Hand-over note after the visit to the regional survey service

They map rivers, forest tracks and power lines, and today they need a runway or a helicopter. They want a battery-electric survey drone that flies on a wing but takes off and lands vertically from a forest clearing. We would build 60 a year. It is a premium product: they put time in the air before price, but will compare offers.

What they need:

- Three hours at about 75 km/h, plus three minutes of hover in total.
- 1.5 kg of payload, camera included. Take-off mass of 25 kg, for their operating permit.
- It carries their camera ball: 116 mm across, on a quick-release ring 60 mm across with four M3 threads on a 53 mm circle, fed with 12 V, 20 W. It must see ahead and straight down.
- Rigged, it stands in a shelter bay 4.6 m wide, 2.4 m deep and 1 m high. Packed for the van, no piece may be longer than 2 m.
- Two people rig it in the field with hand tools. A damaged wing must be exchangeable for a spare without fitting work, since their own workshop has only plain machines.
- Pull-ups and gusts to 3.5 g, and landings at 2 g.
- IP43. It also stands in full sun, so allow 30 K above workshop temperature.
- One push on the aircraft, or a command by radio, must stop every propeller. Steering and radio link must stay alive after that. Nothing may turn just because a battery has been connected.

Loading will vary from job to job, so the crew must be able to balance it in the field.

---

**Three hours rule out hovering**

I work with 27.7 kg, my estimate for the materials chosen below with the camera ball aboard, because the loads must fit the aircraft that we can build. That is 272 N.

Four rotors of 660 mm each lift 68 N in hover. Ideal power is 68 N x 9.0 m/s = 0.61 kW a rotor. At 70% rotor and 86% drive efficiency the four take about 4.1 kW, or 92 A at 44.4 V. A plain multicopter would need 12 kWh for three hours, about 44 kg of cells. So a wing must carry the cruise.

Tilting rotors would save the separate cruise drive, about 0.8 kg. But each pivot would carry a rotor's full 120 N, and one stuck pivot spoils the landing. I choose four fixed lift rotors and one pusher, with no moving joint between motor and airframe.

**A wing that divides at the booms**

The wing has a span of 4,148 mm and an area of 1.2 m2. At 75 km/h it needs a lift coefficient of 272 / (266 x 1.2) = 0.85. With 1.3 as the limit it stalls near 17 m/s, so cruise lies about 23% above the stall. That is thin, but a larger wing adds mass. The flight controller must therefore start the lift rotors when the airspeed falls to 19 m/s. It must also limit the bank to 30 degrees, where the stall rises to 17 / sqrt(cos 30) = 18.3 m/s. Gusts will start the rotors at times, which eats into the energy reserve. Whether 19 m/s leaves them time to spin up is to be tested, in turns too.

One joint in the middle would leave halves of 2.07 m, too long for the van. I divide the wing at the two booms, 600 mm either side of the centre. An outer panel with its joiner is then 1.79 m long and a boom 1.65 m.

The rotors sit on the booms, 465 mm ahead of the leading edge and 715 mm behind it. The rear discs clear the trailing edge by 40 mm in plan, which limits their diameter. The pusher takes the pod's tail, so the booms also carry the tail, an inverted V with a flat top.

**Carbon tubes carry, thin shells cover**

Our shop doesn't laminate. Moulding tools for skins 1.4 m long wouldn't pay at 60 a year. The skins are therefore vacuum-formed ASA, 0.75 to 1.2 mm thick, bonded over rigid foam and plywood ribs. Bought carbon tubes take the bending. This costs mass, and the check shows how much.

I take 330 N of lift on each outer panel, slightly above its share at 3.5 g. It acts 0.647 m outboard of the boom's inner face, which gives 214 N m on the 26 x 22 mm joiner: 214,000 / 841 mm3 = 254 MPa. The panel's weakest place is the 18 x 14 mm outer spar where the joiner ends. There 244 N acts 0.5 m further out: 122,000 / 363 mm3 = 336 MPa, without help from the skins. An aluminium rib passes the load across at that point.

Yaw commands load the booms in pitch. With 120 N on one rotor and 16 N on the other, a boom twists the wing with 104 x 0.59 = 61 N m. Two round spars would resist that mainly by bending. A carbon box of 60 x 25 mm, wound at 45 degrees, takes it to the pod and also ducts the leads.

The boom tube is 25 x 22.1 mm. A front rotor bends it with 120 N x 0.557 m = 67 N m at the joiner, 112 MPa. A second tube inside reinforces it round the slot where the leads enter.

**Drives and control surfaces**

| Drive | Needs | Has |
|---|---|---|
| Lift motor, hover | 2.1 N m | 2.6 rated |
| Lift motor, 120 N | 3.8 N m at 5,200 rpm | 4.4 peak |
| Pusher, cruise | at most 1.5 N m | 1.8 rated |
| Aileron servo | about 0.3 N m | 1 rated |

The four rotors together give 480 N, 1.77 times the weight. The pusher's figure is 650 W at 4,100 rpm, the slowest speed at which its 305 mm pitch keeps up with 75 km/h. The aileron's assumes 100 km/h and a hinge-moment coefficient of 0.3: 473 Pa x 0.032 m2 x 0.07 m x 0.3 = 0.3 N m. All five propeller motors drive directly, each on two ball bearings. Diagonal rotors turn the same way.

Each surface turns on a rod in three bushes. Two collars at the middle hinge locate it, so its skins can grow about 0.7 mm towards each end in 1.5 mm of room.

**Energy, balance and the stop**

Two 6S packs in series hold 2,530 Wh and weigh 9.05 kg. Cruise at an estimated 650 W and the hover use about 2,150 Wh. The packs lie on a tray with three locking places 25 mm apart. One step moves the centre of mass by 25 x 9.05 / 27.7 = 8 mm.

Each pack has a 200 A fuse. A 300 A solid-state switch feeds the five drives; the avionics branch off ahead of it. The button and a relay lie in series in the switch's enable loop, and the radio can open the relay. Only the button resets it. Connecting the packs wakes the avionics and nothing else, even if the button was left pressed. With a latching relay the motor controllers would then wake too, and only the missing throttle command would keep the propellers still. This relay therefore drops open without power and closes only once the button has been let out; a second contact then holds it. That it stays closed through a dip in its supply is to be tested, since in hover the aircraft would fall.

The lift drives' power pairs run through the wing box and boom tubes. Floating plugs join them at the pod and at each boom, so that the connectors carry no structural load.

**Rain, air and landing**

Air enters at the chin and leaves at both flanks and the rear belly. Mesh with 0.8 mm openings backs the mouths and drains of pod and nose, and baffles behind the intake send rain down to a drain. Foam seals close the nose, the wing's opening and the wing plugs.

Two bows of 5 mm 7075-T6 carry the skids. At 2 g a foot takes 136 N, 184.5 mm outside the bolts: 25.1 N m on 129 mm3 is 194 MPa, against a yield near 480. The bends have an inside radius of 40 mm, since this alloy cracks in tight cold bends. The bow prises on its bolts with about 1 kN each, or 70 MPa on an M5 thread's 14.2 mm2, where 304 stainless yields above 200. Flanged sleeve nuts spread that to some 6 MPa on the printed saddles; ASA yields near 40, somewhat less when hot.

**How each family is made**

- Skins and shells: vacuum forming, which asks for draft and a simple parting line; openings are routed afterwards.
- Intake, winglets, boom roots and tail corners: printed ASA, for shapes that wouldn't leave a forming tool.
- Frames, trays and most ribs: laser-cut plywood, located by tubes and half-laps.
- Motor plates, skids and gear bows: cut aluminium plate, the bows bent.
- Firewall, motor cup and hinge bushes: turned; tube clamps and the wing bolts' anchors: milled.
- Motors, controllers, servos, tubes, connectors and foam cores: bought.

**Building, rigging and service**

Ribs and foam are threaded onto the spars, leads go in, the skins close over them, and the servos follow through their windows. Joiners are bonded in a jig with the centre wing's bores, so panels interchange.

In the field, four M6 bolts hold the centre wing. Each boom slides onto its outer panel, and both go into the centre wing. Two hand-turned ring screws a side lock them, and one bolt a boom holds the tail. Then come the propellers, battery and nose, and last the antennas. With nose and wing off, the boards, flight controller and satellite receiver draw out forward on one deck, once their plug, the power leads and a thumb screw are undone.

**Check against the brief**

| Target | Verdict |
|---|---|
| 60 a year | Processes chosen for it; capacity to be tested |
| 25 kg take-off | Missed: 27.7 kg estimated with the camera ball, 28.3 kg with the full payload |
| 1.5 kg payload | Lift suffices; the camera's damped mount to be tested with it |
| Three hours at 75 km/h, with hover | To be tested; 15% reserve at best |
| Vertical take-off | Met by calculation, 1.73 times the weight with the full payload |
| Camera ball | Met: 60 mm ring, four M3 threads on 53 mm; with the radio it takes 20 + 18 = 38 of 48 W at 12 V; it tilts from 30 degrees up to 110 down |
| Shelter bay | Met: 4.15 x 2.11 x 0.85 m in 4.6 x 2.4 x 1 m, blades fore and aft |
| Packed length 2 m | Met: 1.79 m |
| Rigging, spare wings | Hand tools suffice; rigging by two people and interchange to be tested |
| 3.5 g | To be tested on a loaded wing |
| 2 g landing | Bows, bolts and saddles hold by calculation when level; the pod's frames, and one skid first, to be tested |
| IP43 | To be tested for pod, nose and drives; the booms' motor wells are open, with potted controllers, so motors and controllers there, and the pusher's motor, are bought to IP43 themselves |
| 30 K of heat | Hinged surfaces have room; bonded skins to be tested |
| Stop, safe connection | The stop cuts all five drives, while servos and radio, fed ahead of the switch, stay live; run-down to be tested; with the button left pressed, the open relay keeps them dead as the packs are connected, but that counts as safe only once it is tested |
| Field balance | Three tray places; range to be tested |
| Price | Not costed; to be worked out before we make an offer |

The mass is the main weakness: the permit would need laminated shells. They must be bought in, at a higher price, and 28.3 - 25 = 3.3 kg has to go. The formed ones weigh only about 3.8 m2 x 0.9 mm x 1.07 g/cm3 = 3.7 kg, so the printed parts must get lighter too; how much both save is to be worked out. A stop during cruise leaves a glider under control, but a stop in hover drops the aircraft, so the crew must be trained for that. A stray touch of the radio's stop key would do the same, so the key needs a hinged guard, which isn't in the model yet. The button on the pod lies only 370 mm from each front disc; a safe way to reach it while they turn must be found before release. The clear ground needed round the hover is to be worked out.

The model that follows doesn't have the laminated shells and the lighter printed parts yet. We will hold back its release until tests show that the relay, the lift rotors' start near the stall and the stop key's guard work, until the motors and controllers outside the pod have passed their test to IP43, until the button can be reached safely, and until the mass fits the permit.

design.py (build123d, millimetres) builds the pieces and their assembly, and ends with product, the parts list, where each made piece names the folder of its shop programs. Its other words: bodies: what moves as one, the first standing still; joins: how the copies of a body hold; joints: a tree, each at 0 in the pose drawn; loops: pins that close a linkage; cables: drawn only; order: each copy with the way it comes from, and how far; show: about six seconds of the product at work; yearly: how many are made in a year; spec: the ratings, loads, sizes and flows of such a product; drives: what moves each axis; tools: tool points with their payload; balances: it walks, flies, swims or balances. Part 1 of 6:

FILE: design.py
"""Lift-plus-cruise VTOL survey drone, 25 kg. x runs aft from the wing's leading edge, y to starboard."""

import math
from bisect import bisect
from functools import cache
from itertools import accumulate, pairwise

from build123d import *


SPAN, HEIGHT = 4148, 846
BOND, LINING, SEAM = 0.12, 0.18, 0.09  # glue lines: of cut faces, on the free side of a thin formed skin, and each half's share at its rim
LAND = 0.6  # blunts a feather edge
LEAD_IN, COUNTERSINK = 0.5, (3.4, 6.8)  # chamfer on bores; hole and cone of an M3 countersunk screw
THIN, RIB, FRAME = 3, 4, 6  # plywood gauges
TIP_LEAD, FLOAT = 1, 0.6  # chamfer on a tube's entering end; how far a blind-mate plug floats in its socket, each way
CLOCK_D, CLOCK_HOLE, CLOCK_L, KEY_L = 3, 3.03, 10, 6  # ISO 2338 pins, long and short, bonded into holes that are reamed in a jig

# Wing. Its frame lies in the chord plane.
WING_Z, INCIDENCE = 443, 2
WING_FOIL = (0.117, 0.034, 1.0)  # thickness, camber, half the blunt trailing edge
ROOT_CHORD, TIP_CHORD, TIP_SWEEP = 345, 195, 86
KINK_Y, SKIN_END, TIP_Y = 750, 1985, 2005
WING_SKIN = (0.75, 1.0)  # upper, lower; the foam core keeps them from buckling as they bend with the tubes
SLACK, PAD, NOSE_PAD, BELLY_PAD = 0.13, 0.03, (0.006, 0.046), (0.105, 0.18)  # ribs bear on pads, at these shares of the chord; glue fills the rest
CORE_END, CORE_DENSITY, CORE_WAY = 0.94, 30, 9  # share of the chord that the foam fills; kg/m3; bore for a servo's lead
BOOM_Y, SLICE, JOINT_GAP = 600, 34, 0.2
CENTRE_END, PANEL_ROOT = BOOM_Y - SLICE / 2 - JOINT_GAP, BOOM_Y + SLICE / 2 + JOINT_GAP
MAIN_SPAR, REAR_SPAR, OUTER_SPAR = (92, 10.4), (212, 10.4), (118, 5.3)  # x, z
MAIN_D, JOINER_D, REAR_D, PIN_D, OUTER_D = 30, 26, 13, 10, 18  # carbon tubes
ENGAGED, PIN_ENGAGED, SLEEVE_WALL = 300, 80, 1
BOX_AT, BOX, BOX_WALL, BOX_CORNER = (156, 11), (60, 25), 1.5, 3  # carries the booms' torque to the pod, and ducts the leads
CENTRE_RIB_Y, TORQUE_RIB_Y = 479, 565  # under the antenna, and by the boom
JOINER_RIBS = (760, 912)  # at the rear pin's end and at the joiner's
TIP_PIN_D, TIP_PIN_Y = 13.9, (1810, 2000)  # from the outer spar into the winglet
CABLE_WAY, SERVO_WAY = (156, 12), (150, 3)  # x, z at the boom and at the aileron's servo
WEB_X = 215.5  # web ahead of the aileron
LOCK_X, TONGUE_W, TONGUE_T, TONGUE_IN = (64, 242), 14, 2, 24
TONGUE_BEVEL = (0.8, 20)  # deep, angle
RING_HEAD = 18
LOCK_SHOULDER, LOCK_L, LOCK_INSERT = (9, 8), 10, (4, 6, 6.5, 9, 1, 0.3)  # across and long; the thread's length; sizes as for SLEEVE
BOLT_X, BOLT_Y, HARDPOINT_W, CAP_D, CAP_T = (42, 265), 75, 28, 22, 3.5
CAP_BEAD = (0.7, 1.3)  # high, long
SLEEVE_TOP, SLEEVE_FOOT, SLEEVE_D, SLEEVE_FLANGE = 442, 414, 12, (16, 2)
ROD_AT, ROD_FOOT, ROD_H = (137, 490), 32, 194
WINGLET = (  # y, z, roll, leading edge, chord, share of the wing's thickness
    (2003, 1, 4, 87, 194, 1), (2017, 5, 28, 105, 177, 0.88), (2026, 15, 56, 134, 148, 0.8),
    (2032, 32, 72, 159, 123, 0.8), (2039, 60, 75, 180, 103, 0.8), (2056, 121, 75, 214, 70, 0.8), (2073, 181, 75, 246, 39, 0.8))
SPIGOT = 15

# Control surfaces and their servos
AILERON_Y, AILERON_X, AILERON_DROOP, AILERON_COVE, AILERON_SERVO = (1401, 1867), 230, 5, 5.5, 220
SURFACE_SKIN, SURFACE_TAIL, SURFACE_GAP, HINGE_D = 0.8, 0.8, 2.5, 4
BUSH_D, BUSH_L, BUSH_FLANGE, HINGE_BORE, END_PLAY = 6, 3, (8, 1), 4.1, 0.2  # END_PLAY: on each side of the middle hinge
LUG_EYE, LUG_NECK, LUG_FOOT, LUG_SLOT = 9.5, 3.5, (2.2, 10, 11), 8  # middle hinge: its foot is thick, long, high
LINK_L, ARM_L, ARM_T, BALL_W, EYE_L = 62, 25, 3, 6, 20
SERVO_CASE = (-27, 9, 4, 37, 15)  # x from, to, y from, to, thick
SERVO_LUGS = ((-31, 20), (13, 20))
SERVO_BAY, SERVO_PLATE_T, LUG_T = (-36, 34, -15, 47), 5, 2
COVER, COVER_SCREWS, COVER_SEAT = (0, 16, 74, 58), [(x, y) for x in (-32, 30) for y in (-8, 7, 40)], -7

# Booms: rows of x, half width, bottom, top, fullness above and below, height of the widest line
BOOM_Z, BOOM_D, BOOM_BORE, BOOM_SKIN = 422, 25, 22.1, 0.95
MOTOR_X = (-465, 715)
ROOT_X, ROOT_BLEND, ROOT_SPIGOT, BOOM_END, TUBE_START = (-4, 332), 270, 6, 1078, -525
BOOM_R = BOOM_D / 2 + BOOM_SKIN + LINING
FORE_BOOM = (
    (-575, 5, 430, 439, 2, 2, 435), (-570, 14, 422, 441, 2.2, 2.2, 435), (-559, 24, 412, 442, 2.5, 2.6, 435),
    (-543, 34, 404, 443, 3, 3.4, 435), (-523, 43, 402, 444, 3.5, 4, 435), (-495, 51, 402, 444, 4, 4, 435),
    (-465, 54, 402, 444, 4, 4, 435), (-435, 50, 402, 444, 4, 4, 435), (-405, 39, 402, 444, 3.5, 4, 435),
    (-375, 26, 404, 444, 3, 3.8, 435), (-335, 19, 407, 443.5, 2.8, 3.6, 435), (-280, 17, 407.5, 443, 2.8, 3.6, 435),
    (ROOT_X[0], 16.5, 407.5, 443, 2.8, 3.6, 435))
AFT_BOOM = (
    (ROOT_X[1], 16.5, 407.5, 443, 3.2, 2.8, BOOM_Z), (520, 17, 407.5, 443, 3.2, 2.8, BOOM_Z), (585, 20, 405, 443, 3.2, 3, BOOM_Z),
    (625, 27, 403, 444, 3.4, 3.4, BOOM_Z), (655, 39, 402, 444, 3.8, 3.8, BOOM_Z), (685, 50, 402, 444, 4.5, 3.8, BOOM_Z),
    (715, 54, 402, 444, 4.5, 3.8, BOOM_Z), (745, 50, 402, 444, 4.5, 3.8, BOOM_Z), (775, 39, 402, 444, 3.8, 3.8, BOOM_Z),
    (805, 27, 403, 443, 3.2, 3.2, BOOM_Z), (850, 19, 405, 441, 2.8, 2.8, BOOM_Z), (920, 15.5, 407, 438, 2.4, 2.4, BOOM_Z),
    (1000, BOOM_R, BOOM_Z - BOOM_R, BOOM_Z + BOOM_R, 2, 2, BOOM_Z), (BOOM_END, BOOM_R, BOOM_Z - BOOM_R, BOOM_Z + BOOM_R, 2, 2, BOOM_Z))
FORMERS = ((FORE_BOOM, -345, FRAME), (AFT_BOOM, 590, THIN), (AFT_BOOM, 845, THIN))  # x and gauge; the first anchors its shells against heat
HATCH_L, HATCH_Z, HATCH_TOP, HATCH_T = 118, 402.4, 411, 1.6  # HATCH_Z: its screws' heads
CLAMP_X, CLAMP_T, CLAMP_W, CLAMP_Z, CLAMP_SCREW = 50, 10, 40, (407, 437), 16
CLAMP_BORE, CLAMP_CORNER, CLAMP_TAP = BOOM_D + 0.2, 1.5, 8
DOUBLER_D, DOUBLER_BORE, DOUBLER_L = 22, 19, 200  # inside the boom's tube, under the wing
MOTOR_PLATE, PLATE_T, PLATE_CORNER, WELL_D, WELL_GAP = (116, 42), 3, 6, 93, 1
LIFT_D, LIFT_H, LIFT_CIRCLE, PROP_CIRCLE, HUB_H, PROP_PLATE_T = 87, 30, 40, 23, 8, 2
LEAD_BUSH = (8, 9.5, 10.4)  # bore, hole and flange
ESC, ESC_AT, ESC_FINS = (72, 34, 20), (18.2, 419.4), (13, 5, 8)  # all five controllers; y and z of a lift controller's base; count, pitch, depth
BRACKET_T, BRACKET_EAR, BRACKET_RELIEF, BRACKET_H = 2, 22, 2, 21  # its bend has a radius of one thickness
LIFT_LEAD, PUSH_LEAD = (29, 29, 14), (21, -12, 8)  # where the phases leave a stator, and the way's bore
PLUG_GASKET, SILL_H = (4.5, 3, 1.8), 8  # round the plugs at a boom: wide, thick, depth of its recess; the leads' way under the socket
LIFT_ANGLES = (47.5, -43, -30.5, 51.5)  # front right, front left, rear right, rear left
LIFT_BLADE = ((12, 26, 13, 7), (40, 27, 13, 5), (70, 44, 15, 5), (105, 54, 17, 5), (150, 52, 17, 4.2),  # radius, chord, lead, thick
              (200, 45, 16, 3.4), (250, 36, 14, 2.6), (295, 26, 11, 1.8), (330, 16, 8, 1.2))
PUSH_BLADE = ((10, 20, 10, 10), (35, 22, 11, 8), (65, 36, 15, 6), (95, 44, 17, 5), (130, 42, 16, 4.2),
              (170, 36, 14, 3.4), (210, 28, 12, 2.6), (250, 20, 9, 1.8), (277, 13, 6, 1.2))
LIFT_PITCH, PUSH_PITCH = 216, 305

# Tail. A panel's frame has y along the hinge line.
TAIL_FOIL, TAIL_SKIN = (0.125, 0, 0.8), (0.8, 0.8)
TAIL_SLOPE, HINGE_SWEEP, HINGE_AT, TAIL_BAY = 43.8, 2.3, (1217, 59), 504
TAIL_EDGES = ((-132, 186), (-71, 120))  # leading edge and chord at the bay's two ends
TOP_Z, TOP_EDGE, TOP_CHORD, TOP_HALF, MITRE_Y = 839, 1173, 115, 148, 165
TAIL_COVE, TAIL_SERVO = 4.5, 141
TAIL_SPAR_X, TAIL_SPAR_D, TOP_SPAR_X, TOP_SPAR_D = -22, 10, 1212, 8
TAIL_BOLT_X, TAIL_TUBE, TAIL_TUBE_D, TAIL_TUBE_BORE, TIP_L, TAIL_LEAD_X = 1026, (960, 1284), 22, 19, 30, 1140
FILLER_L, FILLER_WAY = 20, 5.7
TAIL_WEB_X, TAIL_HINGE_Y, TAIL_DRAIN_D = -11.5, 250, 3

# Pod and nose, as the booms' rows
SEAM_X, GASKET_T, POD_END, POD_SKIN, PUSH_Z = -168, 4, 421, 1.2, 371
POD = (
    (-468, 4, 374, 384, 2, 2, 379), (-465, 15, 362, 392, 2, 2, 379), (-457, 28, 345, 399, 2, 2.1, 379),
    (-440, 45, 320, 408, 2.1, 2.3, 379), (-415, 62, 288, 417, 2.1, 2.6, 378), (-375, 83, 241, 427, 2.2, 3.2, 377),
    (-340, 96, 221, 433, 2.3, 3.8, 376), (-293, 107, 217, 439, 2.4, 4.4, 375), (-230, 116, 217, 443, 2.6, 4.8, 373),
    (-170, 119, 217, 444, 2.8, 5, 372), (-100, 119, 217, 442, 3, 5, 372), (-30, 119, 217, 435, 3.4, 5, 372),
    (30, 119, 217, 428.5, 4, 5, 372), (150, 117, 217, 428.5, 4, 5, 372), (265, 108, 217, 428.5, 4, 4.5, 372),
    (310, 100, 218, 428.5, 3.6, 4, 372), (356, 86, 231, 428, 3, 3.2, 372), (392, 66, 259, 421, 2.5, 2.6, 372),
    (411, 49, 292, 413, 2.2, 2.2, 371), (POD_END, 38, 333, 409, 2, 2, PUSH_Z))
NOSE_END, GASKET_FREE = SEAM_X - GASKET_T, 6  # the latches squeeze the foam by a third
LEAN, CROWN = 3, 1.5  # of the flanks; draft of the top and the belly
INTAKE_X, INTAKE_Z = -343, (274, 321)
INTAKE_CORE = ((275, 73, 64), (324, 119, 103))  # z, long and wide half axes
VENT_X, VENT_Z, VENT_DEPTH, VENT_LIP = (152, 250), (262, 320), 9, 6
GRIP_X, GRIP_Z, GRIP_ARCH = (115, 202), (362, 408), 15
GRIP_Y = 102  # its floor
OUTLET_X, OUTLET_Y, OUTLET = 334, (20, 36), (44, 10)  # slots in the belly, behind the pusher's controller
TAPE_W, TAPE_T, KEEL_TAPES, SPINE_TAPE = 24, 0.3, ((-156, -68), (62, 234), (310, 390)), (-440, -220)  # behind the shells' seams, x from and to
LATCH_Y, LATCH_Z, LATCH_H, LATCH_X, LATCH_SCREWS, KEEPER_SCREWS = 109, 340, 40, (-198, -132), (-142, 12), (-186, 12)
GNSS_AT, BUTTON_AT, BUTTON_D = ((-197, 445), (371, 429)), (-102, 443), 19
DOUBLER_BED = 0.4  # glue under the wing's doubler
TOP_OPENING, SEAL_W, DRAINS_X = (165, 180, 120, 12), 8, (-62, 44, 240)  # middle, long, wide, corner
FRAME_X = (SEAM_X + FRAME / 2, -25, 55, 278)  # front, gear, main, rear
BAY_HALF, SILL_Z, BAY_TOP, DECK_Z, DECK_HALF, DECK_LOCK_X, SLIDE = 85, 246, 360, 368, 56, -155, 0.5  # SLIDE: play of tray and deck
RAIL_Y, RAIL_Z, TRAY_X, TRAY_HALF, TRAY_LOCK_X = 35, (238, 250), (-140, 140), 90, -177
TRAY_STEP, TRAY_TONGUE, STOP_W, FUSE, FUSE_AT = 25, (70, 120), 6, (54, 22, 20), (50, 323)
TRAY_EDGE, TRAY_BLOCK_H, TRAY_INSERT = 10, 9, (5, 6)  # from a lock hole to the end; the block clears the lidar; thread and length
PACK, PACK_X, STRAP_X, STRAP_W, STRAP_T = (290, 80, 102), -15, (-105, 75), 25, 1.5
ANCHOR, ANCHOR_SCREW, ANCHOR_TAP, ANCHOR_CORNER = (20, 30, 20), 10, 12, 2  # long, wide, high
DOWELS, SOCKET_AT, LEAD_SLOT, NOSE_PLUG_Z = (101, 285), (82, 380), (78, 376), 424
MAIN_SWITCH, MAIN_SWITCH_AT, MAIN_LEAD_Z = (76, 22, 60), (98, 320), 342  # on the gear frame; its output leaves through the frame
POD_PLUG_X, POD_PLUG, POD_PLUG_DEEP = 170, (90, 20), (20, 24)  # between pod and wing: long and wide, the two halves' depths
POD_SOCKET_BACK = (40, 9.5)  # long, and where it starts
FC_X, FC_PITCH, RECEIVER_X, PDB_X, SUPPLY_X = -98, (84, 76), 15, 108, 221
PDB, SUPPLY, BOARD_T, BOARD_CORNER, BOARD_INSET, BOARD_LIFT = (136, 100), (86, 100), 2, 3, 5, 10
PDB_INPUT, PDB_MOTORS = (-15, (14, 28, 42)), (26, 19)  # x and each y of a pole's terminals; x and pitch of the row of five sockets
PDB_STANDBY, PDB_FEED, PDB_STOP, PDB_SENSE, PDB_OUT = (-60, 5), (-38, 8), (-56, 31), (-58, 18), (-42, -43)  # sockets
SUPPLY_INPUT, SUPPLY_OUT, SUPPLY_SPARE = (-35, 0), (18, 43), 13  # sockets
RADIO_AT, PUSH_ESC_AT, UNIT_PITCH, LUG_PITCH, BARREL_D = (-47, 305), (47, 305), 60, 92, 5
AIRSPEED_AT, AIRSPEED_PITCH = (38, 417), 20
DECK_PLUG, DECK_PLUG_AT, DECK_PLUG_DEEP = (26, 16), (-77, 403), (14, 21)  # in the front frame, reached with the nose off; the two halves' depths
DECK_PLUG_EARS, DECK_PLUG_PITCH = (4, 5), 33  # how thick on plug and socket
HOLDER_D, HOLDER_L, HOLDER_AT = 12, 28, (77, 403)  # the avionics' fuse, over the plus socket
MESH_T, MESH_LAP, DRAIN_D, NOSE_DRAIN_X = 0.3, 2.5, 6, -222  # behind every opening of pod and nose
BAFFLE_X, BAFFLE_Y, BAFFLE_Z, BAFFLE_T = (-335, -324), 50, (262, 316), 1.5
TURRET_HOLE, COLLAR_Z, COLLAR_T, COLLAR_PLAY = 74, 229, 3, 0.8
PUSH_D, PUSH_CIRCLE, PUSH_HUB, PUSH_SHAFT = 76, 44, (88, 14), 124
DRIVE_PIN = (3, 6, 10)  # across, long, from the axis
TAIL_RING_L, TAIL_RING_WALL, GUSSETS = 24, 2.2, 8
FIREWALL_T, FIREWALL_BORE, FIREWALL_SLEEVE = 2, 60, (64, 16)  # its shoulder; across and long in the tail ring
CUP_BORE, CUP_DEEP, CUP_FLOOR, CUP_HOLE, CUP_PLAY, CUP_SCREWS = 70, 10, 3, 22, 0.1, 6
BALL_AT, BALL_R, BAND_HALF, TURRET_D, TURRET_TOP = (-285, 0, 159), 58, 34, 60, 250
DAMPER, GIMBAL_PITCH, GIMBAL_PLATE_T, TURRET_CIRCLE = (12, 15), (80, 84), 2, 53
BAYONET_D, BAYONET_H, BAYONET_TURN = 44, 12, 25
LIDAR, LIDAR_AT, LIDAR_PITCH = (50, 21, 13), (-192, 0, 226), 40  # its lenses lie side by side, behind the sweep of the gimbal's arm

# Landing gear
BOW_X, BOW_T, BOW_W, FOOT_W, BOW_SWEEP, BOW_TOP = (FRAME_X[1], FRAME_X[3]), 5, 42, 22, 30, 229
LEG_ANGLE, BOW_FLAT, SKID_Y, SKID_T, FOOT_Z = 50, 62, 233, 3, 5
BOW_RADIUS = 8 * BOW_T  # inside, at hip and ankle: 7075-T6 is bent cold, across its grain
BOW_BOLTS, BOW_HOLE, SKID_BOLTS, SKID_HOLE, SADDLE_L, CHANNEL_W = (22, 100), 5.5, (13, 28), 4.5, 56, 44
BOW_NUT = (7, 9, 16, 2)  # across the barrel's flats, long, flange, its thickness


# ---------------------------------------------------------------- places

def at(origin, z=(0, 0, 1), x=None):
    """A place with its z axis along z."""
    return Plane(origin, x_dir=x or ((0, 1, 0) if abs(Vector(z).normalized().X) > 0.9 else None), z_dir=z).location


def across(place, own="y"):
    """The same place on the other side of the aircraft; own: the axis in which the piece is symmetric or mirrored."""
    plane, flip = Plane(place), lambda v: Vector(v.X, -v.Y, v.Z)
    return Plane(flip(plane.origin), flip(plane.x_dir) * (-1 if own == "x" else 1), flip(plane.z_dir) * (-1 if own == "z" else 1)).location


def both(*places, own="y"):
    """The places of one side: all on the right, then all on the left."""
    given, others = list(places), [across(place, own) for place in places]
    return given + others if places[0].position.Y >= 0 else others + given


def corners(long, wide):
    return [(i * long / 2, k * wide / 2) for i in (-1, 1) for k in (-1, 1)]


def circle_of(d, start=45, count=4):
    return [(d / 2 * math.cos(a), d / 2 * math.sin(a)) for a in (math.radians(start + 360 * k / count) for k in range(count))]


WING = Pos(0, 0, WING_Z) * Rot(0, INCIDENCE, 0)
TAIL = Pos(0, -BOOM_Y, BOOM_Z) * Rot(TAIL_SLOPE, 0, 0) * Pos(*HINGE_AT, 0) * Rot(0, 0, -HINGE_SWEEP)
UPRIGHT = Rot(90, 0, 0)  # stands a flat rib across the span
DOWN = Rot(180, 0, 0)


# ---------------------------------------------------------------- shapes

def block(x0, x1, y0, y1, z0, z1):
    return Solid.make_box(x1 - x0, y1 - y0, z1 - z0, Plane((x0, y0, z0)))


def bar(d, a, b):
    a, b = Vector(a), Vector(b)
    return Solid.make_cylinder(d / 2, (b - a).length, Plane(a, z_dir=b - a))


def curve(points):
    return Edge.make_spline([Vector(p) for p in points], parameters=list(range(len(points))))


def lines(*points):
    return [Edge.make_line(a, b) for a, b in pairwise(points)]


def faired(rows, sizes):
    """A curve through the rows that never overshoots them, as a function of 0 to 1; sizes: the columns that measure its length."""
    steps = [math.hypot(b[0] - a[0], max(abs(b[i] - a[i]) for i in sizes)) for a, b in pairwise(rows)]
    rates = [[(v - u) / h for u, v in zip(a, b)] for (a, b), h in zip(pairwise(rows), steps)]
    slopes = [rates[0], *([2 * p * q / (p + q) if p * q > 0 else 0 for p, q in zip(a, b)] for a, b in pairwise(rates)), rates[-1]]
    run = [0, *accumulate(steps)]

    def row(u):
        k = min(max(bisect(run, u * run[-1]) - 1, 0), len(steps) - 1)
        t, h = (u * run[-1] - run[k]) / steps[k], steps[k]
        return [(1 + 2 * t) * (1 - t) ** 2 * a + t * (1 - t) ** 2 * h * p + t * t * (3 - 2 * t) * b + t * t * (t - 1) * h * q
                for a, b, p, q in zip(rows[k], rows[k + 1], slopes[k], slopes[k + 1])]
    return row


def share_at(rows, x):
    """How far along the rows' curve x lies."""
    row, low, high = faired(rows, (1, 2, 3)), 0, 1
    for _ in range(40):
        low, high = ((low + high) / 2, high) if row((low + high) / 2)[0] < x else (low, (low + high) / 2)
    return low


def flank(row, pod):
    """Points and normals of one side of a section, from the top to the keel."""
    _, half, z0, z1, above, below, mid = row
    out = []
    for high, power, count in ((z1 - mid, above, 7 if pod else 8), (z0 - mid, below, 11 if pod else 8)):
        fine, lean = [], LEAN * ((high < 0) if pod else min(power - 2, 1))
        for k in range(401):
            cos, sin = abs(math.cos(math.pi / 800 * k)), math.sin(math.pi / 800 * k)
            wide, rise = (v * (cos ** power + sin ** power) ** (-1 / power) for v in (cos, sin))
            y = (half - math.tan(math.radians(lean)) * abs(high) * rise) * wide
            fine.append(complex(y, mid + (high - math.copysign(math.tan(math.radians(CROWN * pod)) * y, high)) * rise))
        squash = 1 if pod else half / abs(high)  # a flat section needs its points at the sides
        run, quarter = [0, *accumulate(math.hypot((b - a).real, (b - a).imag * squash) for a, b in pairwise(fine))], []
        for k in range(count + 1):
            i = min(bisect(run, s := run[-1] * k / count) - 1, 399)
            step = (fine[i + 1] - fine[i]) / (run[i + 1] - run[i])
            quarter.append((fine[i] + step * (s - run[i]), step / abs(step) * complex(0, -math.copysign(1, high))))
        out += quarter[::-1] if high > 0 else quarter[1:]
    return out


@cache
def side_points(rows, x, inset):
    """(y, z) of the starboard side at x, inset square to the skin."""
    row, u = faired(rows, (1, 2, 3)), share_at(rows, x)
    before, after = row(max(u - 0.004, 0)), row(min(u + 0.004, 1))
    points = []
    for (p, n), (a, _), (b, _) in zip(*(flank(r, rows is POD) for r in (row(u), before, after))):
        slope = ((b - a) * n.conjugate()).real / (after[0] - before[0])
        points.append(p - n * inset * min(math.hypot(1, slope), 5))
    return [(0 if k in (0, len(points) - 1) else p.real, p.imag) for k, p in enumerate(points)]


def section(rows, x, inset=0.0, half="", skirt=0.0, put=None, upto=None):
    """A closed section at x: whole, or the "right", "upper" or "lower" half, which a skirt carries on past its parting.
    With upto, it is the narrowest that the body gets between x and there."""
    put = put or (lambda y, z: (x, y, z))
    right = [min(pair, key=lambda p: math.hypot(p[0], p[1] - rows[0][6]))
             for pair in zip(*(side_points(rows, v, inset) for v in (x, x if upto is None else upto)))]
    left = [(-y, z) for y, z in right]
    if rows is POD:
        halves = {"right": right, "left": left[::-1]}
    else:
        right[8], left[8] = (right[8][0], rows[0][6]), (left[8][0], rows[0][6])
        halves = {"upper": left[8:0:-1] + right[:9], "lower": right[8:] + left[-2:7:-1]}
    if not half:
        return Wire([curve([put(*p) for p in points]) for points in halves.values()])
    points = halves[half]
    (ya, za), (yb, zb), flare = points[0], points[-1], skirt * 0.06
    rim = {"right": [(-skirt, zb - flare), (-skirt, za + flare)], "upper": [(yb + flare, zb - skirt), (ya - flare, za - skirt)],
           "lower": [(yb - flare, zb + skirt), (ya + flare, za + skirt)]}[half] if skirt else []
    return Wire([curve([put(*p) for p in points]), *lines(*(put(*p) for p in (points[-1], *rim, points[0])))])


@cache
def hull(rows, x0, x1, inset=0.0, half="", skirt=0.0, count=28):
    """The smooth body of the rows from x0 to x1."""
    row, u0, u1 = faired(rows, (1, 2, 3)), share_at(rows, x0), share_at(rows, x1)
    stations = [x0, *(row(u0 + (u1 - u0) * k / (count - 1))[0] for k in range(1, count - 1)), x1]
    return Solid.make_loft([section(rows, x, inset, half, skirt) for x in stations])


def foil_z(share, chord, side, foil):
    """Height of a four-digit aerofoil's upper (1) or lower (-1) face over its chord line."""
    thick, camber, tail, crest = *foil, 0.42
    mean = camber * (1 - ((share - crest) / (crest if share < crest else 1 - crest)) ** 2)
    half = 5 * thick * (0.2969 * share ** 0.5 - 0.126 * share - 0.3516 * share ** 2 + 0.2843 * share ** 3 - 0.1036 * share ** 4)
    return chord * (mean + side * half) + side * tail * share


def foil_points(edge, chord, side, foil, inset=0.0, upto=1.0, pads=()):
    """(x, z) of one face from the leading edge to the share upto of the chord."""
    spot = lambda t: complex(edge + chord * t * t, foil_z(t * t, chord, side, foil))
    depth = lambda t: inset + (0 if not pads else -PAD if any(a < t * t < b for a, b in pads) else SLACK)
    points = [(edge + depth(0), 0)]
    for k in range(1, 21):
        t = upto ** 0.5 * k / 20
        step = spot(t) - spot(t - 1e-5)
        p = spot(t) - step / abs(step) * 1j * side * depth(t)
        points.append((edge + chord - inset if t == 1 else p.real, p.imag))
    return points


def foil_wire(edge, chord, foil, y=0.0, inset=0.0, upto=1.0, side=0, skirt=0.0, put=None, pads=(NOSE_PAD,)):
    """A closed aerofoil at y; with side, only that half, which a skirt carries on past the chord plane. inset: one size, or (upper, lower)."""
    inset = dict(zip((1, -1), inset if isinstance(inset, tuple) else (inset, inset)))
    put = put or (lambda x, z: (x, y, z))
    if not side:
        upper, lower = ([put(*p) for p in foil_points(edge, chord, s, foil, inset[s], upto, pads * (inset[s] > inset[1]))] for s in (1, -1))
        upper[0] = lower[0]
        return Wire([curve(upper), *lines(upper[-1], lower[-1]), curve(lower[::-1])])
    return closed_half(foil_points(edge, chord, side, foil, inset[side]), side, skirt, put)


def closed_half(points, side, skirt, put, nose=None):
    (front, _), (back, _) = points[0], points[-1]
    rim = [(back + skirt * 0.06, -side * skirt), (front - skirt * 0.06, -side * skirt)] if skirt else [(back, 0)]
    return Wire([*(nose or [curve([put(*p) for p in points])]), *lines(*(put(*p) for p in (points[-1], *rim, points[0])))])


def wing_plan(y):
    """Leading edge and chord at y."""
    share = max(abs(y) - KINK_Y, 0) / (TIP_Y - KINK_Y)
    return TIP_SWEEP * share, ROOT_CHORD + (TIP_CHORD - ROOT_CHORD) * share


def tail_plan(y):
    return tuple(a + (b - a) * y / TAIL_BAY for a, b in zip(*TAIL_EDGES))


def top_plan(y):
    return TOP_EDGE, TOP_CHORD


FOILS = {wing_plan: (WING_FOIL, WING_SKIN), tail_plan: (TAIL_FOIL, TAIL_SKIN), top_plan: (TAIL_FOIL, TAIL_SKIN)}


def inside(plan):
    """Insets of what is bonded between the skins."""
    return tuple(wall + LINING for wall in FOILS[plan][1])


def face_z(plan, x, y, side):
    edge, chord = plan(y)
    return foil_z((x - edge) / chord, chord, side, FOILS[plan][0])


def panel(plan, stations, **how):
    """A straight-tapered aerofoil body through the stations."""
    return Solid.make_loft([foil_wire(*plan(y), FOILS[plan][0], y, **how) for y in stations], ruled=True)


@cache
def mirrored(part):
    """The piece for the other side."""
    with BuildPart() as other:
        add(part.mirror(Plane.XZ))
    return other.part


def plate(sketch, thick):
    """A flat piece, symmetric about z = 0."""
    with BuildPart() as flat:
        extrude(sketch, thick / 2, both=True)
    return flat.part


def turned(*profile):
    """A round piece about z from its (radius, z) corners."""
    with BuildPart() as round_piece:
        with BuildSketch(Plane.XZ):
            Polygon(*profile, align=None)
        revolve(axis=Axis.Z)
    return round_piece.part


# ---------------------------------------------------------------- wing

SKIRT = 6  # how far a shell's room runs on past its rim
AILERON_L = AILERON_Y[1] - AILERON_Y[0]
HINGE_Z = [sum(face_z(wing_plan, AILERON_X, y, side) for side in (1, -1)) / 2 for y in AILERON_Y]
AILERON = Pos(AILERON_X, AILERON_Y[0], HINGE_Z[0]) * Rot(math.degrees(math.atan2(HINGE_Z[1] - HINGE_Z[0], AILERON_L)), 0, 0)  # in the wing's frame
SERVO_AT = {wing_plan: AILERON * Pos(-LINK_L, AILERON_SERVO, 0), tail_plan: Pos(-LINK_L, TAIL_SERVO, 0)}
SERVO_RIBS = {plan: [place.position.Y + edge + way * (THIN / 2 + BOND) for edge, way in zip(SERVO_BAY[2:], (-1, 1))] for plan, place in SERVO_AT.items()}
WING_RIBS = (*JOINER_RIBS, AILERON_Y[0] - THIN / 2, *SERVO_RIBS[wing_plan], AILERON_Y[1] + THIN / 2)
BOLT_AXES = [WING.inverse() * Pos(x, 0, SLEEVE_TOP) for x in BOLT_X]  # upright on the pod
PLUG, LEAD_PLUG, BOOM_SOCKET_DEEP = (52, 18), (22, 10), 23  # blind-mate connectors, long and high
TORQUE_RIBS, BOX_HALF = (BOLT_Y + HARDPOINT_W / 2 + BOND + THIN / 2, TORQUE_RIB_Y), CENTRE_END - FRAME - BOND
LOCK_Z = [face_z(wing_plan, x, 0, 1) - 1.5 for x in LOCK_X]  # under the ring screws' heads, in the wing's frame
INSERT_Z = [z - LOCK_SHOULDER[1] - 2 * TONGUE_T for z in LOCK_Z]
TONGUES = [[(x, z + (outer + 0.5) * TONGUE_T) for x, z in zip(LOCK_X, INSERT_Z)] for outer in (0, 1)]  # the outer panel's lie on the centre wing's


def on_wing(x, y=0):
    """A place on the upper skin, square to it, in the wing's frame."""
    rise = face_z(wing_plan, x + 0.5, y, 1) - face_z(wing_plan, x - 0.5, y, 1)
    return at((x, y, face_z(wing_plan, x, y, 1)), (-rise, 0, 1), (0, 1, 0))


CAP_AT = [on_wing((axis * Pos(0, 0, rise)).position.X) for axis, rise in zip(BOLT_AXES, (22, 10))]


def skin_body(plan, stations, side, inset=0.0, skirt=SKIRT):
    """A half skin's outside, or with inset its room, carried on past ends and rim."""
    return panel(plan, (stations[0] - 2, *stations[1:-1], stations[-1] + 2), inset=inset, side=side, skirt=skirt)


def formed(body, room, keep, *cuts):
    """A vacuum-formed shell, trimmed to the block keep, less what the router takes out; each of cuts is a set-up's cutters by name."""
    with BuildPart() as shell:
        add(body)
        add(keep, mode=Mode.INTERSECT)
        add(room, mode=Mode.SUBTRACT)
        for cutters in cuts:
            add(list(cutters.values()), mode=Mode.SUBTRACT)
    return shell.part


def half_block(y0, y1, side, x1=1500):
    return block(-200, x1, y0 + SEAM, y1 - SEAM, *sorted((side * SEAM, side * 50)))


def skin(plan, stations, side, *cuts, **end):
    return formed(panel(plan, stations, side=side), skin_body(plan, stations, side, FOILS[plan][1]), half_block(stations[0], stations[-1], side, **end), *cuts)


CENTRE_STATIONS, OUTER_STATIONS = (-CENTRE_END, CENTRE_END), (PANEL_ROOT, KINK_Y, SKIN_END)
CENTRE_WINDOW = (POD_PLUG_X, 0, POD_PLUG[1] + 5, POD_PLUG[0] + 5, 5)  # x, y, long, wide, corner
AILERON_BAY = (AILERON_X - AILERON_COVE + 60, sum(AILERON_Y) / 2, 120, AILERON_L, 2)
SERVO_WINDOW = {plan: (place.position.X + COVER[0], place.position.Y + COVER[1], *COVER[2:], 5) for plan, place in SERVO_AT.items()}
FOOT_HOLE, SLEEVE_HOLE = 14, 13
HARDPOINT_END, CENTRE_SLOTS = 290, ((16, 68), (228, 280))


def window(x, y, long, wide, corner, z=0.0, deep=60):
    """What a router takes out."""
    with BuildPart() as cut:
        with BuildSketch(Plane.XY.offset(z)):
            with Locations((x, y)):
                RectangleRounded(long, wide, corner)
        extrude(amount=deep, both=True)
    return cut.part


UPPER_HOLES = [(Pos(0, side * y) * place, d) for side in (1, -1)
               for y, place, d in (*((BOLT_Y, cap, CAP_D + 0.5) for cap in CAP_AT), (ROD_AT[1], on_wing(ROD_AT[0]), FOOT_HOLE))]


@cache
def make_centre_upper_skin():
    with BuildPart() as upper:
        add(skin(wing_plan, CENTRE_STATIONS, 1))
        add([place * bar(d, (0, 0, -5), (0, 0, 5)) for place, d in UPPER_HOLES], mode=Mode.SUBTRACT)
    return upper.part


def centre_cuts():
    spots = [((axis * Pos(0, 0, -10)).position.X, y) for y in (BOLT_Y, -BOLT_Y) for axis in BOLT_AXES]
    return {"cable window": window(*CENTRE_WINDOW), **{f"sleeve hole {k + 1}": bar(SLEEVE_HOLE, (*p, -20), (*p, 20)) for k, p in enumerate(spots)}}


@cache
def make_centre_lower_skin():
    return skin(wing_plan, CENTRE_STATIONS, -1, centre_cuts())


def outer_cuts(side):
    return {"aileron bay": window(*AILERON_BAY), **({"servo window": window(*SERVO_WINDOW[wing_plan])} if side < 0 else {})}


@cache
def make_outer_skin(side):
    """The right panel's upper (1) or lower (-1) skin."""
    return skin(wing_plan, OUTER_STATIONS, side, outer_cuts(side))


def rib_blank(plan, y, end=None):
    """The face inside the skins at y, lying flat; it ends at x = end, or where it gets too thin."""
    edge, chord = plan(y)
    upto = (end - edge) / chord if end is not None else 1 - 26 / chord
    pads = (NOSE_PAD, BELLY_PAD) if y == 0 or y > AILERON_Y[0] - THIN else (NOSE_PAD,)
    return Face(foil_wire(edge, chord, FOILS[plan][0], inset=inside(plan), upto=upto, put=lambda x, z: (x, z, 0), pads=pads))


def lightening(plan, y, x0, x1, web=4.5):
    """A slot with round ends from x0 to x1 that leaves a web to both skins."""
    ends = []
    for x, way in ((x0, 1), (x1, -1)):
        r = 0
        for _ in range(6):
            top, low = (face_z(plan, x + way * r, y, side) for side in (1, -1))
            r = (top - low) / 2 - max(FOILS[plan][1]) - web
        ends.append((complex(x + way * r, (top + low) / 2), r))
    return link_face(*ends[0], *ends[1])


def link_face(a, ra, b, rb):
    """Two circles and their common tangents; a and b are complex."""
    way, spot = (b - a) / abs(b - a), lambda p: (p.real, p.imag, 0)
    up = way * complex(sine := (ra - rb) / abs(b - a), math.sqrt(1 - sine * sine))
    down = way * complex(sine, -math.sqrt(1 - sine * sine))
    return Face(Wire([Edge.make_three_point_arc(spot(a + ra * down), spot(a - ra * way), spot(a + ra * up)), *lines(spot(a + ra * up), spot(b + rb * up)),
                      Edge.make_three_point_arc(spot(b + rb * up), spot(b + rb * way), spot(b + rb * down)), *lines(spot(b + rb * down), spot(a + ra * down))]))


def tube_holes(*tubes):
    """Bonding holes for the tubes, each (centre, diameter)."""
    return [Face(Wire.make_circle(d / 2 + BOND, Plane(Vector(centre)))) for centre, d in tubes]


def box_section(grow=0.0):
    """Outline of the torsion box, in a rib's frame."""
    with BuildSketch() as outline:
        with Locations(BOX_AT):
            RectangleRounded(BOX[0] + 2 * grow, BOX[1] + 2 * grow, BOX_CORNER + grow)
    return outline.sketch


def box_body(grow, half):
    with BuildPart() as body:
        with BuildSketch(Plane.XZ):
            add(box_section(grow))
        extrude(amount=half, both=True)
    return body.part


@cache
def make_torsion_box():  # bought cut to length and routed
    with BuildPart() as box:
        add(box_body(0, BOX_HALF))
        add(box_body(-BOX_WALL, BOX_HALF), mode=Mode.SUBTRACT)
        add(window(*CENTRE_WINDOW, BOX_AT[1] - BOX[1] / 2, 2 * BOX_WALL), mode=Mode.SUBTRACT)
        add([bar(9, (ROD_AT[0], y, BOX_AT[1]), (ROD_AT[0], y, 40)) for y in (-ROD_AT[1], ROD_AT[1])], mode=Mode.SUBTRACT)
    return box.part


@cache
def make_torque_rib():
    """At each end of a half of the torsion box: it takes the couple of the two spars in, or hands it on to the wing bolts."""
    with BuildSketch() as rib:
        add(rib_blank(wing_plan, 0, HARDPOINT_END))
        add([*tube_holes((MAIN_SPAR, MAIN_D), (REAR_SPAR, REAR_D)), box_section(BOND)], mode=Mode.SUBTRACT)
        add([lightening(wing_plan, 0, *span) for span in CENTRE_SLOTS], mode=Mode.SUBTRACT)
    return plate(rib.sketch, THIN)


@cache
def make_centre_rib():
    with BuildSketch() as rib:
        add(rib_blank(wing_plan, 0))
        add([*tube_holes((MAIN_SPAR, MAIN_D), (REAR_SPAR, REAR_D)), box_section(BOND)], mode=Mode.SUBTRACT)
        add([lightening(wing_plan, 0, *span) for span in CENTRE_SLOTS], mode=Mode.SUBTRACT)
    return plate(rib.sketch, THIN)


@cache
def make_joint_rib(outer):
    """The thick rib on each side of a boom, with slots for the lock tongues and a seat for the plug."""
    with BuildSketch() as rib:
        add(rib_blank(wing_plan, outer * PANEL_ROOT))
        tubes = ((MAIN_SPAR, JOINER_D), (REAR_SPAR, PIN_D), (OUTER_SPAR, OUTER_D)) if outer else ((MAIN_SPAR, MAIN_D), (REAR_SPAR, REAR_D))
        add(tube_holes(*tubes), mode=Mode.SUBTRACT)
        with Locations(*TONGUES[outer]):
            Rectangle(TONGUE_W + 2 * BOND, TONGUE_T + 2 * BOND, mode=Mode.SUBTRACT)
            with GridLocations(TONGUE_W + 3, 0, 2, 1):  # pockets for the glue
                Circle(2.25, mode=Mode.SUBTRACT)
        with Locations(CABLE_WAY):
            Rectangle(*(size + 2 * BOND for size in (LEAD_PLUG if outer else PLUG)), mode=Mode.SUBTRACT)
    return plate(rib.sketch, FRAME)


@cache
def make_wing_rib(k):
    """The second one hands the outer spar's bending load on to the joiner's end, and is aluminium."""
    y = WING_RIBS[k]
    in_bay, (edge, chord) = y in SERVO_RIBS[wing_plan], wing_plan(y)
    with BuildSketch() as rib:
        add(rib_blank(wing_plan, y + THIN / 2, WEB_X - THIN / 2 - 2 * BOND if in_bay else None))
        add(tube_holes((OUTER_SPAR, OUTER_D)), mode=Mode.SUBTRACT)
        if y < PANEL_ROOT + ENGAGED:
            add(tube_holes((MAIN_SPAR, JOINER_D)), mode=Mode.SUBTRACT)
            add([lightening(wing_plan, y, *span) for span in ((edge + 15, 72), (134, 199), (225, edge + 0.8 * chord))], mode=Mode.SUBTRACT)
            if k == 0:
                add(tube_holes((REAR_SPAR, PIN_D)), mode=Mode.SUBTRACT)
        elif in_bay:
            with Locations(SERVO_WAY):  # for the servo's lead
                SlotOverall(16, 6, mode=Mode.SUBTRACT)
        else:
            add(lightening(wing_plan, y, 134, 200), mode=Mode.SUBTRACT)
            with Locations((AILERON_X, HINGE_Z[y > AILERON_Y[1]])):
                Circle(BUSH_D / 2 + BOND, mode=Mode.SUBTRACT)
    return plate(rib.sketch, THIN)


@cache
def make_aileron_web():
    """Lies flat: x along the span, y up."""
    ends = (AILERON_Y[0] + BOND, AILERON_Y[1] - BOND)
    edge = lambda y, side: (y - AILERON_Y[0], min((face_z(wing_plan, WEB_X + k * THIN / 2, y, side) * side
                                                   for k in (-1, 1))) * side - side * inside(wing_plan)[side < 0])
    with BuildSketch() as web:
        Polygon(Vector(edge(ends[0], -1)) + (0, 3 * SLACK), edge(ends[1], -1), edge(ends[1], 1), edge(ends[0], 1), align=None)
    return plate(web.sketch, THIN)


@cache
def make_hardpoint_rib():
    """Carries the two spars, the torsion box and two of the bolts that the pod hangs on."""
    with BuildPart() as rib:
        with BuildSketch(Plane.XZ):
            add(rib_blank(wing_plan, 0, HARDPOINT_END))
            add([*tube_holes((MAIN_SPAR, MAIN_D), (REAR_SPAR, REAR_D)), box_section(BOND)], mode=Mode.SUBTRACT)
            add(lightening(wing_plan, 0, 223, 251, web=3.5), mode=Mode.SUBTRACT)
        extrude(amount=HARDPOINT_W / 2, both=True)
        for axis, cap in zip(BOLT_AXES, CAP_AT):
            add(axis * bar(SLEEVE_D + 2 * BOND, (0, 0, -20), (0, 0, 0)), mode=Mode.SUBTRACT)
            add(axis * bar(SLEEVE_FLANGE[0] + 1, (0, 0, -SLEEVE_FLANGE[1]), (0, 0, 30)), mode=Mode.SUBTRACT)
            for d, top in ((CAP_D, 5), (CAP_D + 2 * CAP_BEAD[0], CAP_BEAD[1] - CAP_T)):
                add(cap * bar(d, (0, 0, -CAP_T), (0, 0, top)), mode=Mode.SUBTRACT)
    return rib.part


# The cores are blocks of rigid foam board, one to a bay. The shop's machines don't work it: each is cut by hot wire along two templates,
# as its bay's ribs, and bored with a hot tube. They are threaded on the spars between the ribs, and the skins are bonded onto them
# with epoxy, since solvents eat the foam; the servos' bays stay empty. They back the skins against buckling and their seams
# against peel, and spread their thermal strain along the tubes

def bays(*ribs, start, end):
    """From and to of the rooms between thin ribs."""
    edges = [start, *(y + way * (THIN / 2 + BOND) for y in ribs for way in (-1, 1)), end]
    return list(zip(edges[::2], edges[1::2]))


def spanwise_bar(centre, d, y0, y1):
    return bar(d, (centre[0], y0, centre[1]), (centre[0], y1, centre[1]))


def behind(x):
    return block(x, x + 200, -SPAN, SPAN, -50, 50)


HARDPOINT_IN = BOLT_Y - HARDPOINT_W / 2
CENTRE_BAYS = ((BOND - HARDPOINT_IN, HARDPOINT_IN - BOND), *bays(TORQUE_RIBS[0], CENTRE_RIB_Y, TORQUE_RIB_Y, start=0, end=CENTRE_END)[1:3])
OUTER_BAYS = [bay for bay in bays(*WING_RIBS, start=PANEL_ROOT + 15, end=SKIN_END - SPIGOT - BOND) if not bay[0] < SERVO_AT[wing_plan].position.Y < bay[1]]

@cache
def make_centre_core(k):
    """Between the hardpoints (0), from there to the antenna (1), and under the right antenna (2). Its origin lies in the bay's middle."""
    y0, y1 = CENTRE_BAYS[k]
    half = (y1 - y0) / 2
    with BuildPart() as core:
        add(panel(wing_plan, (-half, half), inset=inside(wing_plan), upto=CORE_END))
        add([spanwise_bar(centre, d + 2 * BOND, -half, half) for centre, d in ((MAIN_SPAR, MAIN_D), (REAR_SPAR, REAR_D))], mode=Mode.SUBTRACT)
        add(box_body(BOND, half), mode=Mode.SUBTRACT)
        if k == 0:  # room for the socket and its doubler
            add(block(BOX_AT[0] - BOX[0] / 2 - 1, BOX_AT[0] + BOX[0] / 2 + 1, -half, half, -20, BOX_AT[1]), mode=Mode.SUBTRACT)
            add(WING.inverse() * WING_DOUBLER * window(0, 0, DOUBLER_LONG + 2 * BOND, 2 * BOLT_Y, 1, BOND - THIN / 2, THIN), mode=Mode.SUBTRACT)
        if k == 2:  # way for the antenna's jack
            add(Pos(ROD_AT[0], ROD_AT[1] - y0 - half, BOX_AT[1]) * bar(FOOT_HOLE + 1, (0, 0, 0), (0, 0, 30)), mode=Mode.SUBTRACT)
    return core.part


@cache
def make_outer_core(k):
    """The right panel's, from the root outward."""
    y0, y1 = OUTER_BAYS[k]
    tubes = ((MAIN_SPAR, JOINER_D, JOINER_RIBS[1]), (REAR_SPAR, PIN_D, JOINER_RIBS[0]), (OUTER_SPAR, OUTER_D, WING_RIBS[-1]))
    with BuildPart() as core:
        add(panel(wing_plan, (y0, *[KINK_Y] * (y0 < KINK_Y), y1), inset=inside(wing_plan), upto=CORE_END))
        add([spanwise_bar(centre, d + 2 * BOND, y0, min(rib + FRAME, y1)) for centre, d, rib in tubes if rib + FRAME > y0], mode=Mode.SUBTRACT)
        if y0 > WING_RIBS[-1]:
            add(spanwise_bar(OUTER_SPAR, TIP_PIN_D + 2 * BOND, y0, y1), mode=Mode.SUBTRACT)
        if AILERON_Y[0] < y0 < AILERON_Y[1]:
            add(behind(WEB_X - THIN / 2 - BOND), mode=Mode.SUBTRACT)
        if y0 < SERVO_RIBS[wing_plan][0]:
            add(bar(CORE_WAY, (CABLE_WAY[0], PANEL_ROOT, CABLE_WAY[1]), (SERVO_WAY[0], SERVO_RIBS[wing_plan][0], SERVO_WAY[1])), mode=Mode.SUBTRACT)
    return core.part


SLEEVE = (6.6, SLEEVE_D, SLEEVE_TOP - SLEEVE_FOOT, *SLEEVE_FLANGE, 0.5)  # bore, body, length, flange, its thickness, chamfer
BUSH = (HINGE_BORE, BUSH_D, BUSH_L + BUSH_FLANGE[1], *BUSH_FLANGE, 0.3)


def flanged(bore, d, long, flange, thick, lead):
    """A bush whose flange ends at z = 0."""
    return turned((bore / 2, 0), (flange / 2, 0), (flange / 2, -thick), (d / 2, -thick), (d / 2, lead - long), (d / 2 - lead, -long), (bore / 2, -long))


@cache
def make_bolt_sleeve():
    """Takes the bolt's preload off the plastic rib."""
    return flanged(*SLEEVE)


@cache
def make_lock_tongue():
    """Its head lies behind the joint rib; the ring screw clamps it at the eye, at the origin. The tip is bevelled underneath."""
    neck, tip, (deep, angle) = SLICE / 2 + JOINT_GAP + FRAME, TONGUE_IN - SLICE / 2, TONGUE_BEVEL
    with BuildPart() as tongue:
        with BuildSketch() as outline:
            with Locations((0, (tip - neck) / 2)):
                Rectangle(TONGUE_W, neck + tip)
            fillet(outline.vertices().group_by(Axis.Y)[-1], 4)
            with Locations((0, -neck - 4)):
                Rectangle(TONGUE_W + 8, 8)
            Circle(2.25, mode=Mode.SUBTRACT)
        extrude(amount=TONGUE_T / 2, both=True)
        add(Pos(0, tip, deep - TONGUE_T / 2) * Rot(angle, 0, 0) * block(-TONGUE_W, TONGUE_W, -5, 5, -3, 0), mode=Mode.SUBTRACT)
    return tongue.part


ROD_SEAT = WING * Pos(*ROD_AT, face_z(wing_plan, ROD_AT[0], 0, 1) + 3)


@cache
def make_antenna_foot():
    """A square pad on the skin, level on top, with a spigot through the skin."""
    with BuildPart() as foot:
        with BuildSketch():
            RectangleRounded(ROD_FOOT, ROD_FOOT, 2)
        extrude(amount=-8)
        add(Pos(ROD_SEAT.position).inverse() * WING * panel(wing_plan, (ROD_AT[1] - 30, ROD_AT[1] + 30), inset=-BOND), mode=Mode.SUBTRACT)
        with BuildSketch():
            Circle(FOOT_HOLE / 2 - 0.4)
        extrude(amount=-9)
        Hole(3 + BOND)
    return foot.part


@cache
def make_winglet():
    """The right one: the tip bends up into a swept fin, and a spigot is bonded on the tip pin and into the skins."""
    first = (SKIN_END, 0, 0, *wing_plan(SKIN_END), 1)
    rows = [(math.dist(r[:2], first[:2]), *r) for r in (first, *WINGLET)]
    row, sections = faired(rows, (1, 2, 4)), []
    for k in range(19):
        _, y, z, roll, edge, chord, share = row(k / 18)
        foil = (WING_FOIL[0] * share, WING_FOIL[1] * share ** 3, WING_FOIL[2] * share)
        sections.append(Pos(0, y, z) * Rot(roll, 0, 0) * foil_wire(edge, chord, foil))
    with BuildPart() as winglet:
        add(Solid.make_loft(sections))
        add(panel(wing_plan, (SKIN_END - SPIGOT, SKIN_END), inset=inside(wing_plan), upto=0.85))
        add(bar(TIP_PIN_D + 2 * BOND, *((OUTER_SPAR[0], y, OUTER_SPAR[1]) for y in TIP_PIN_Y)), mode=Mode.SUBTRACT)
    return winglet.part


# ---------------------------------------------------------------- ailerons, ruddervators and their servos
# A surface's frame has its origin on the hinge line at one end of the bay, y along the hinge, and the servo's cover toward -z.

BAY = {wing_plan: AILERON_L, tail_plan: TAIL_BAY}
DROOP = {wing_plan: AILERON_DROOP, tail_plan: 0}
SERVO_Y = {wing_plan: AILERON_SERVO, tail_plan: TAIL_SERVO}
COVE = {wing_plan: AILERON_COVE, tail_plan: TAIL_COVE}
LUG_Y = {wing_plan: AILERON_SERVO + 10, tail_plan: TAIL_HINGE_Y}  # the middle hinge lies beside a rib
LUG_REACH = {wing_plan: AILERON_X - WEB_X - THIN / 2 - BOND, tail_plan: -TAIL_WEB_X - THIN / 2 - BOND}


def surface_size(plan, y):
    """Nose radius and chord of the moving surface at y."""
    x, y = (AILERON_X, y + AILERON_Y[0]) if plan is wing_plan else (0, y)
    return (face_z(plan, x, y, 1) - face_z(plan, x, y, -1)) / 2, sum(plan(y)) - x


def surface_wire(plan, y, side, inset=0.0, skirt=0.0):
    r, chord = surface_size(plan, y)
    slope, r, put = math.asin((r - SURFACE_TAIL) / chord), r - inset, lambda x, z: (x, y, z)
    points = [(-r, 0), (-r * math.sqrt(0.5), side * r * math.sqrt(0.5)), (r * math.sin(slope), side * r * math.cos(slope)),
              (chord - inset, side * (SURFACE_TAIL - inset))]
    return closed_half(points, side, skirt, put, [Edge.make_three_point_arc(*(put(*p) for p in points[:3])), *lines(put(*points[2]), put(*points[3]))])


def surface_body(plan, side, inset=0.0, skirt=SKIRT):
    return Solid.make_loft([surface_wire(plan, y, side, inset, skirt) for y in (0, BAY[plan])], ruled=True)


def surface_cuts(plan):
    return {"slot for the middle hinge": window(0.5 - COVE[plan] - 10, LUG_Y[plan], 20, LUG_SLOT, 2)}


@cache
def make_surface_skin(plan, side):
    """Half of an aileron or ruddervator. The section is symmetric, so left and right share both halves."""
    return formed(surface_body(plan, side, skirt=0), surface_body(plan, side, SURFACE_SKIN), half_block(SURFACE_GAP, BAY[plan] - SURFACE_GAP, side),
                  surface_cuts(plan))


ANCHOR_RIB = {wing_plan: 1, tail_plan: 3}


def surface_ribs(plan):
    return SURFACE_GAP + THIN / 2, SERVO_Y[plan], BAY[plan] - SURFACE_GAP - THIN / 2, *[TAIL_HINGE_Y + 10] * (plan is tail_plan)


@cache
def make_surface_rib(plan, k):
    """Only the rib beside the middle hinge is bonded to the rod. The others slide on it as the skins grow: 0.7 at each end for 30 K, in 1.5 of room."""
    r, chord = surface_size(plan, surface_ribs(plan)[k] + THIN / 2)
    inset, tip = SURFACE_SKIN + LINING - 0.05, 1.2
    with BuildSketch() as rib:
        add(link_face(0j, r - inset, complex(chord * (r - inset - tip) / (r - SURFACE_TAIL) - 0.5, 0), tip))
        Circle(HINGE_BORE / 2, mode=Mode.SUBTRACT)
    return plate(rib.sketch, THIN)


@cache
def make_hinge_bush():
    return flanged(*BUSH)


@cache
def make_hinge_lug(plan):
    """Bonded on the web; its eye reaches into the surface's nose and carries a bush. z along the hinge, the bush's flange at z = 0."""
    (thick, long, high), x = LUG_FOOT, -LUG_REACH[plan]
    with BuildPart() as lug:
        with BuildSketch():
            Circle(LUG_EYE / 2)
            Rectangle(-x, LUG_NECK, align=(Align.MAX, Align.CENTER))
            Circle(BUSH_D / 2 + BOND, mode=Mode.SUBTRACT)
        extrude(amount=-BUSH_L)
        add(block(x, x + thick, -high / 2, high / 2, -BUSH_L, long - BUSH_L))
    return lug.part


@cache
def make_horn(plan):
    """A blade on a foot that is bonded under the surface; its eye lies an arm's length under the hinge."""
    r, chord = surface_size(plan, SERVO_Y[plan] - 8)
    slope = math.degrees(math.asin((r - SURFACE_TAIL) / chord))
    sole = Rot(0, DROOP[plan] - slope, 0) * Pos(16, 0, -r - BOND)
    with BuildPart() as horn:
        add(sole * block(-13, 13, -8, 8, -2, 0))
        with BuildSketch(Plane.XZ):
            with Locations((0, -ARM_L)):
                Circle(4.2)
            Polygon(*((p.X, p.Z) for p in ((sole * Pos(x, 0, -1)).position for x in (11, -11))), (-3.6, 2 - ARM_L), (2, -3.6 - ARM_L), align=None)
            with Locations((0, -ARM_L)):
                Circle(1.6, mode=Mode.SUBTRACT)
        extrude(amount=ARM_T / 2, both=True)
    return horn.part


@cache
def make_servo_plate():
    """Bonded between two ribs; the servo's lugs and the cover are screwed to it."""
    x0, x1, y0, y1 = SERVO_BAY
    with BuildPart() as frame:
        with BuildSketch():
            with Locations(((x0 + x1) / 2, (y0 + y1) / 2)):
                Rectangle(x1 - x0, y1 - y0)
            with Locations((sum(SERVO_CASE[:2]) / 2, sum(SERVO_CASE[2:4]) / 2)):
                Rectangle(SERVO_CASE[1] - SERVO_CASE[0] + 0.8, SERVO_CASE[3] - SERVO_CASE[2] + 0.8, mode=Mode.SUBTRACT)
            Rectangle(18, 10, mode=Mode.SUBTRACT)
            with Locations(*SERVO_LUGS, *COVER_SCREWS):
                Circle(0.85, mode=Mode.SUBTRACT)
        extrude(amount=SERVO_PLATE_T / 2, both=True)
        chamfer(frame.edges().filter_by(Axis.Y).group_by(Axis.X)[0], 1)  # clears the tail's skin
    return frame.part


@cache
def make_servo_cover(plan):
    """Flush in the skin's window, with a blister over the servo and a slot for its arm. In the servo's frame."""
    to_servo, (x, y, long, wide, corner) = SERVO_AT[plan].inverse(), SERVO_WINDOW[plan]
    stations, outline = (y - 40, y + 40), to_servo * window(x, y, long - 0.6, wide - 0.6, corner - 0.3, -30, 45)
    skin_z = (to_servo * Pos(x, y, face_z(plan, x, y, -1))).position.Z
    outer, inner = (to_servo * panel(plan, stations, inset=inset, upto=0.8) for inset in (0, 1.5))
    blister = lambda wall: Solid.make_loft([
        Wire.make_ellipse(half - wall, tall - wall, Plane((u, 21, skin_z + 3), (0, 1, 0), (1, 0, 0)))
        for u, half, tall in ((-33 + 2 * wall, 7, 2.2), (-22, 15, 7), (-8, 17, 9.5), (8, 16, 9), (22, 12, 6.2), (33 - 2 * wall, 6, 2.2))])
    with BuildPart() as cover:
        add(outer)
        add(blister(0))
        add(outline, mode=Mode.INTERSECT)
        with BuildPart(mode=Mode.SUBTRACT):
            add(inner)
            add([bar(7.5, (*p, -20), (*p, LUG_T / 2)) for p in COVER_SCREWS], mode=Mode.SUBTRACT)
        add(block(-50, 50, -30, 60, LUG_T / 2, 20), mode=Mode.SUBTRACT)
        add(block(SERVO_CASE[0] - 0.5, SERVO_CASE[1] + 0.5, SERVO_CASE[2] - 0.5, SERVO_CASE[3] + 0.5, -SERVO_CASE[4] / 2 - 0.2, 0), mode=Mode.SUBTRACT)
        add(window(0, 0, 24, 6, 2), mode=Mode.SUBTRACT)
        for p in COVER_SCREWS:
            add([bar(2.5, (*p, -20), (*p, 5)), bar(4.8, (*p, -20), (*p, COVER_SEAT))], mode=Mode.SUBTRACT)
    return cover.part


@cache
def make_servo_case():
    x0, x1, y0, y1, thick = SERVO_CASE
    with BuildPart() as case:
        add(window((x0 + x1) / 2, (y0 + y1) / 2, x1 - x0, y1 - y0, 1.5, 0, thick / 2))
        chamfer(case.edges().group_by(Axis.Z)[0] + case.edges().group_by(Axis.Z)[-1], 1)
        with BuildSketch():
            with Locations(((x0 + x1) / 2, SERVO_LUGS[0][1])):
                RectangleRounded(x1 - x0 + 15, 12, 3)
            with Locations(*SERVO_LUGS):
                Circle(1.25, mode=Mode.SUBTRACT)
        extrude(amount=LUG_T / 2, both=True)
        add(bar(6.1, (0, y0, 0), (0, y0 + 8.1, 0)), mode=Mode.SUBTRACT)
    return case.part


@cache
def make_servo_output():
    """The 25-tooth spline with its arm."""
    with BuildPart() as output:
        with BuildSketch(Plane.XZ):
            add(link_face(0j, 5.5, complex(0, -ARM_L), 4))
            with Locations((0, -ARM_L)):
                Circle(1.55, mode=Mode.SUBTRACT)
        extrude(amount=ARM_T / 2, both=True)
        add([bar(9, (0, 0, 0), (0, SERVO_CASE[2] - 0.1, 0)), bar(6, (0, 0, 0), (0, SERVO_CASE[2] + 8, 0))])
    return output.part


@cache
def make_link_ball():
    with BuildPart() as ball:
        Sphere(3.2)
        Cylinder(2.3, BALL_W)
        Box(8, 8, BALL_W, mode=Mode.INTERSECT)
        Hole(1.55)
    return ball.part


@cache
def make_ball_link():
    """An eye round the ball, on a shank tapped M3 along x."""
    with BuildPart() as link:
        Cylinder(5, 3.6)
        add(bar(5.6, (4.5, 0, 0), (EYE_L, 0, 0)))
        Sphere(3.25, mode=Mode.SUBTRACT)
        add(bar(3, (9, 0, 0), (EYE_L, 0, 0)), mode=Mode.SUBTRACT)
    return link.part
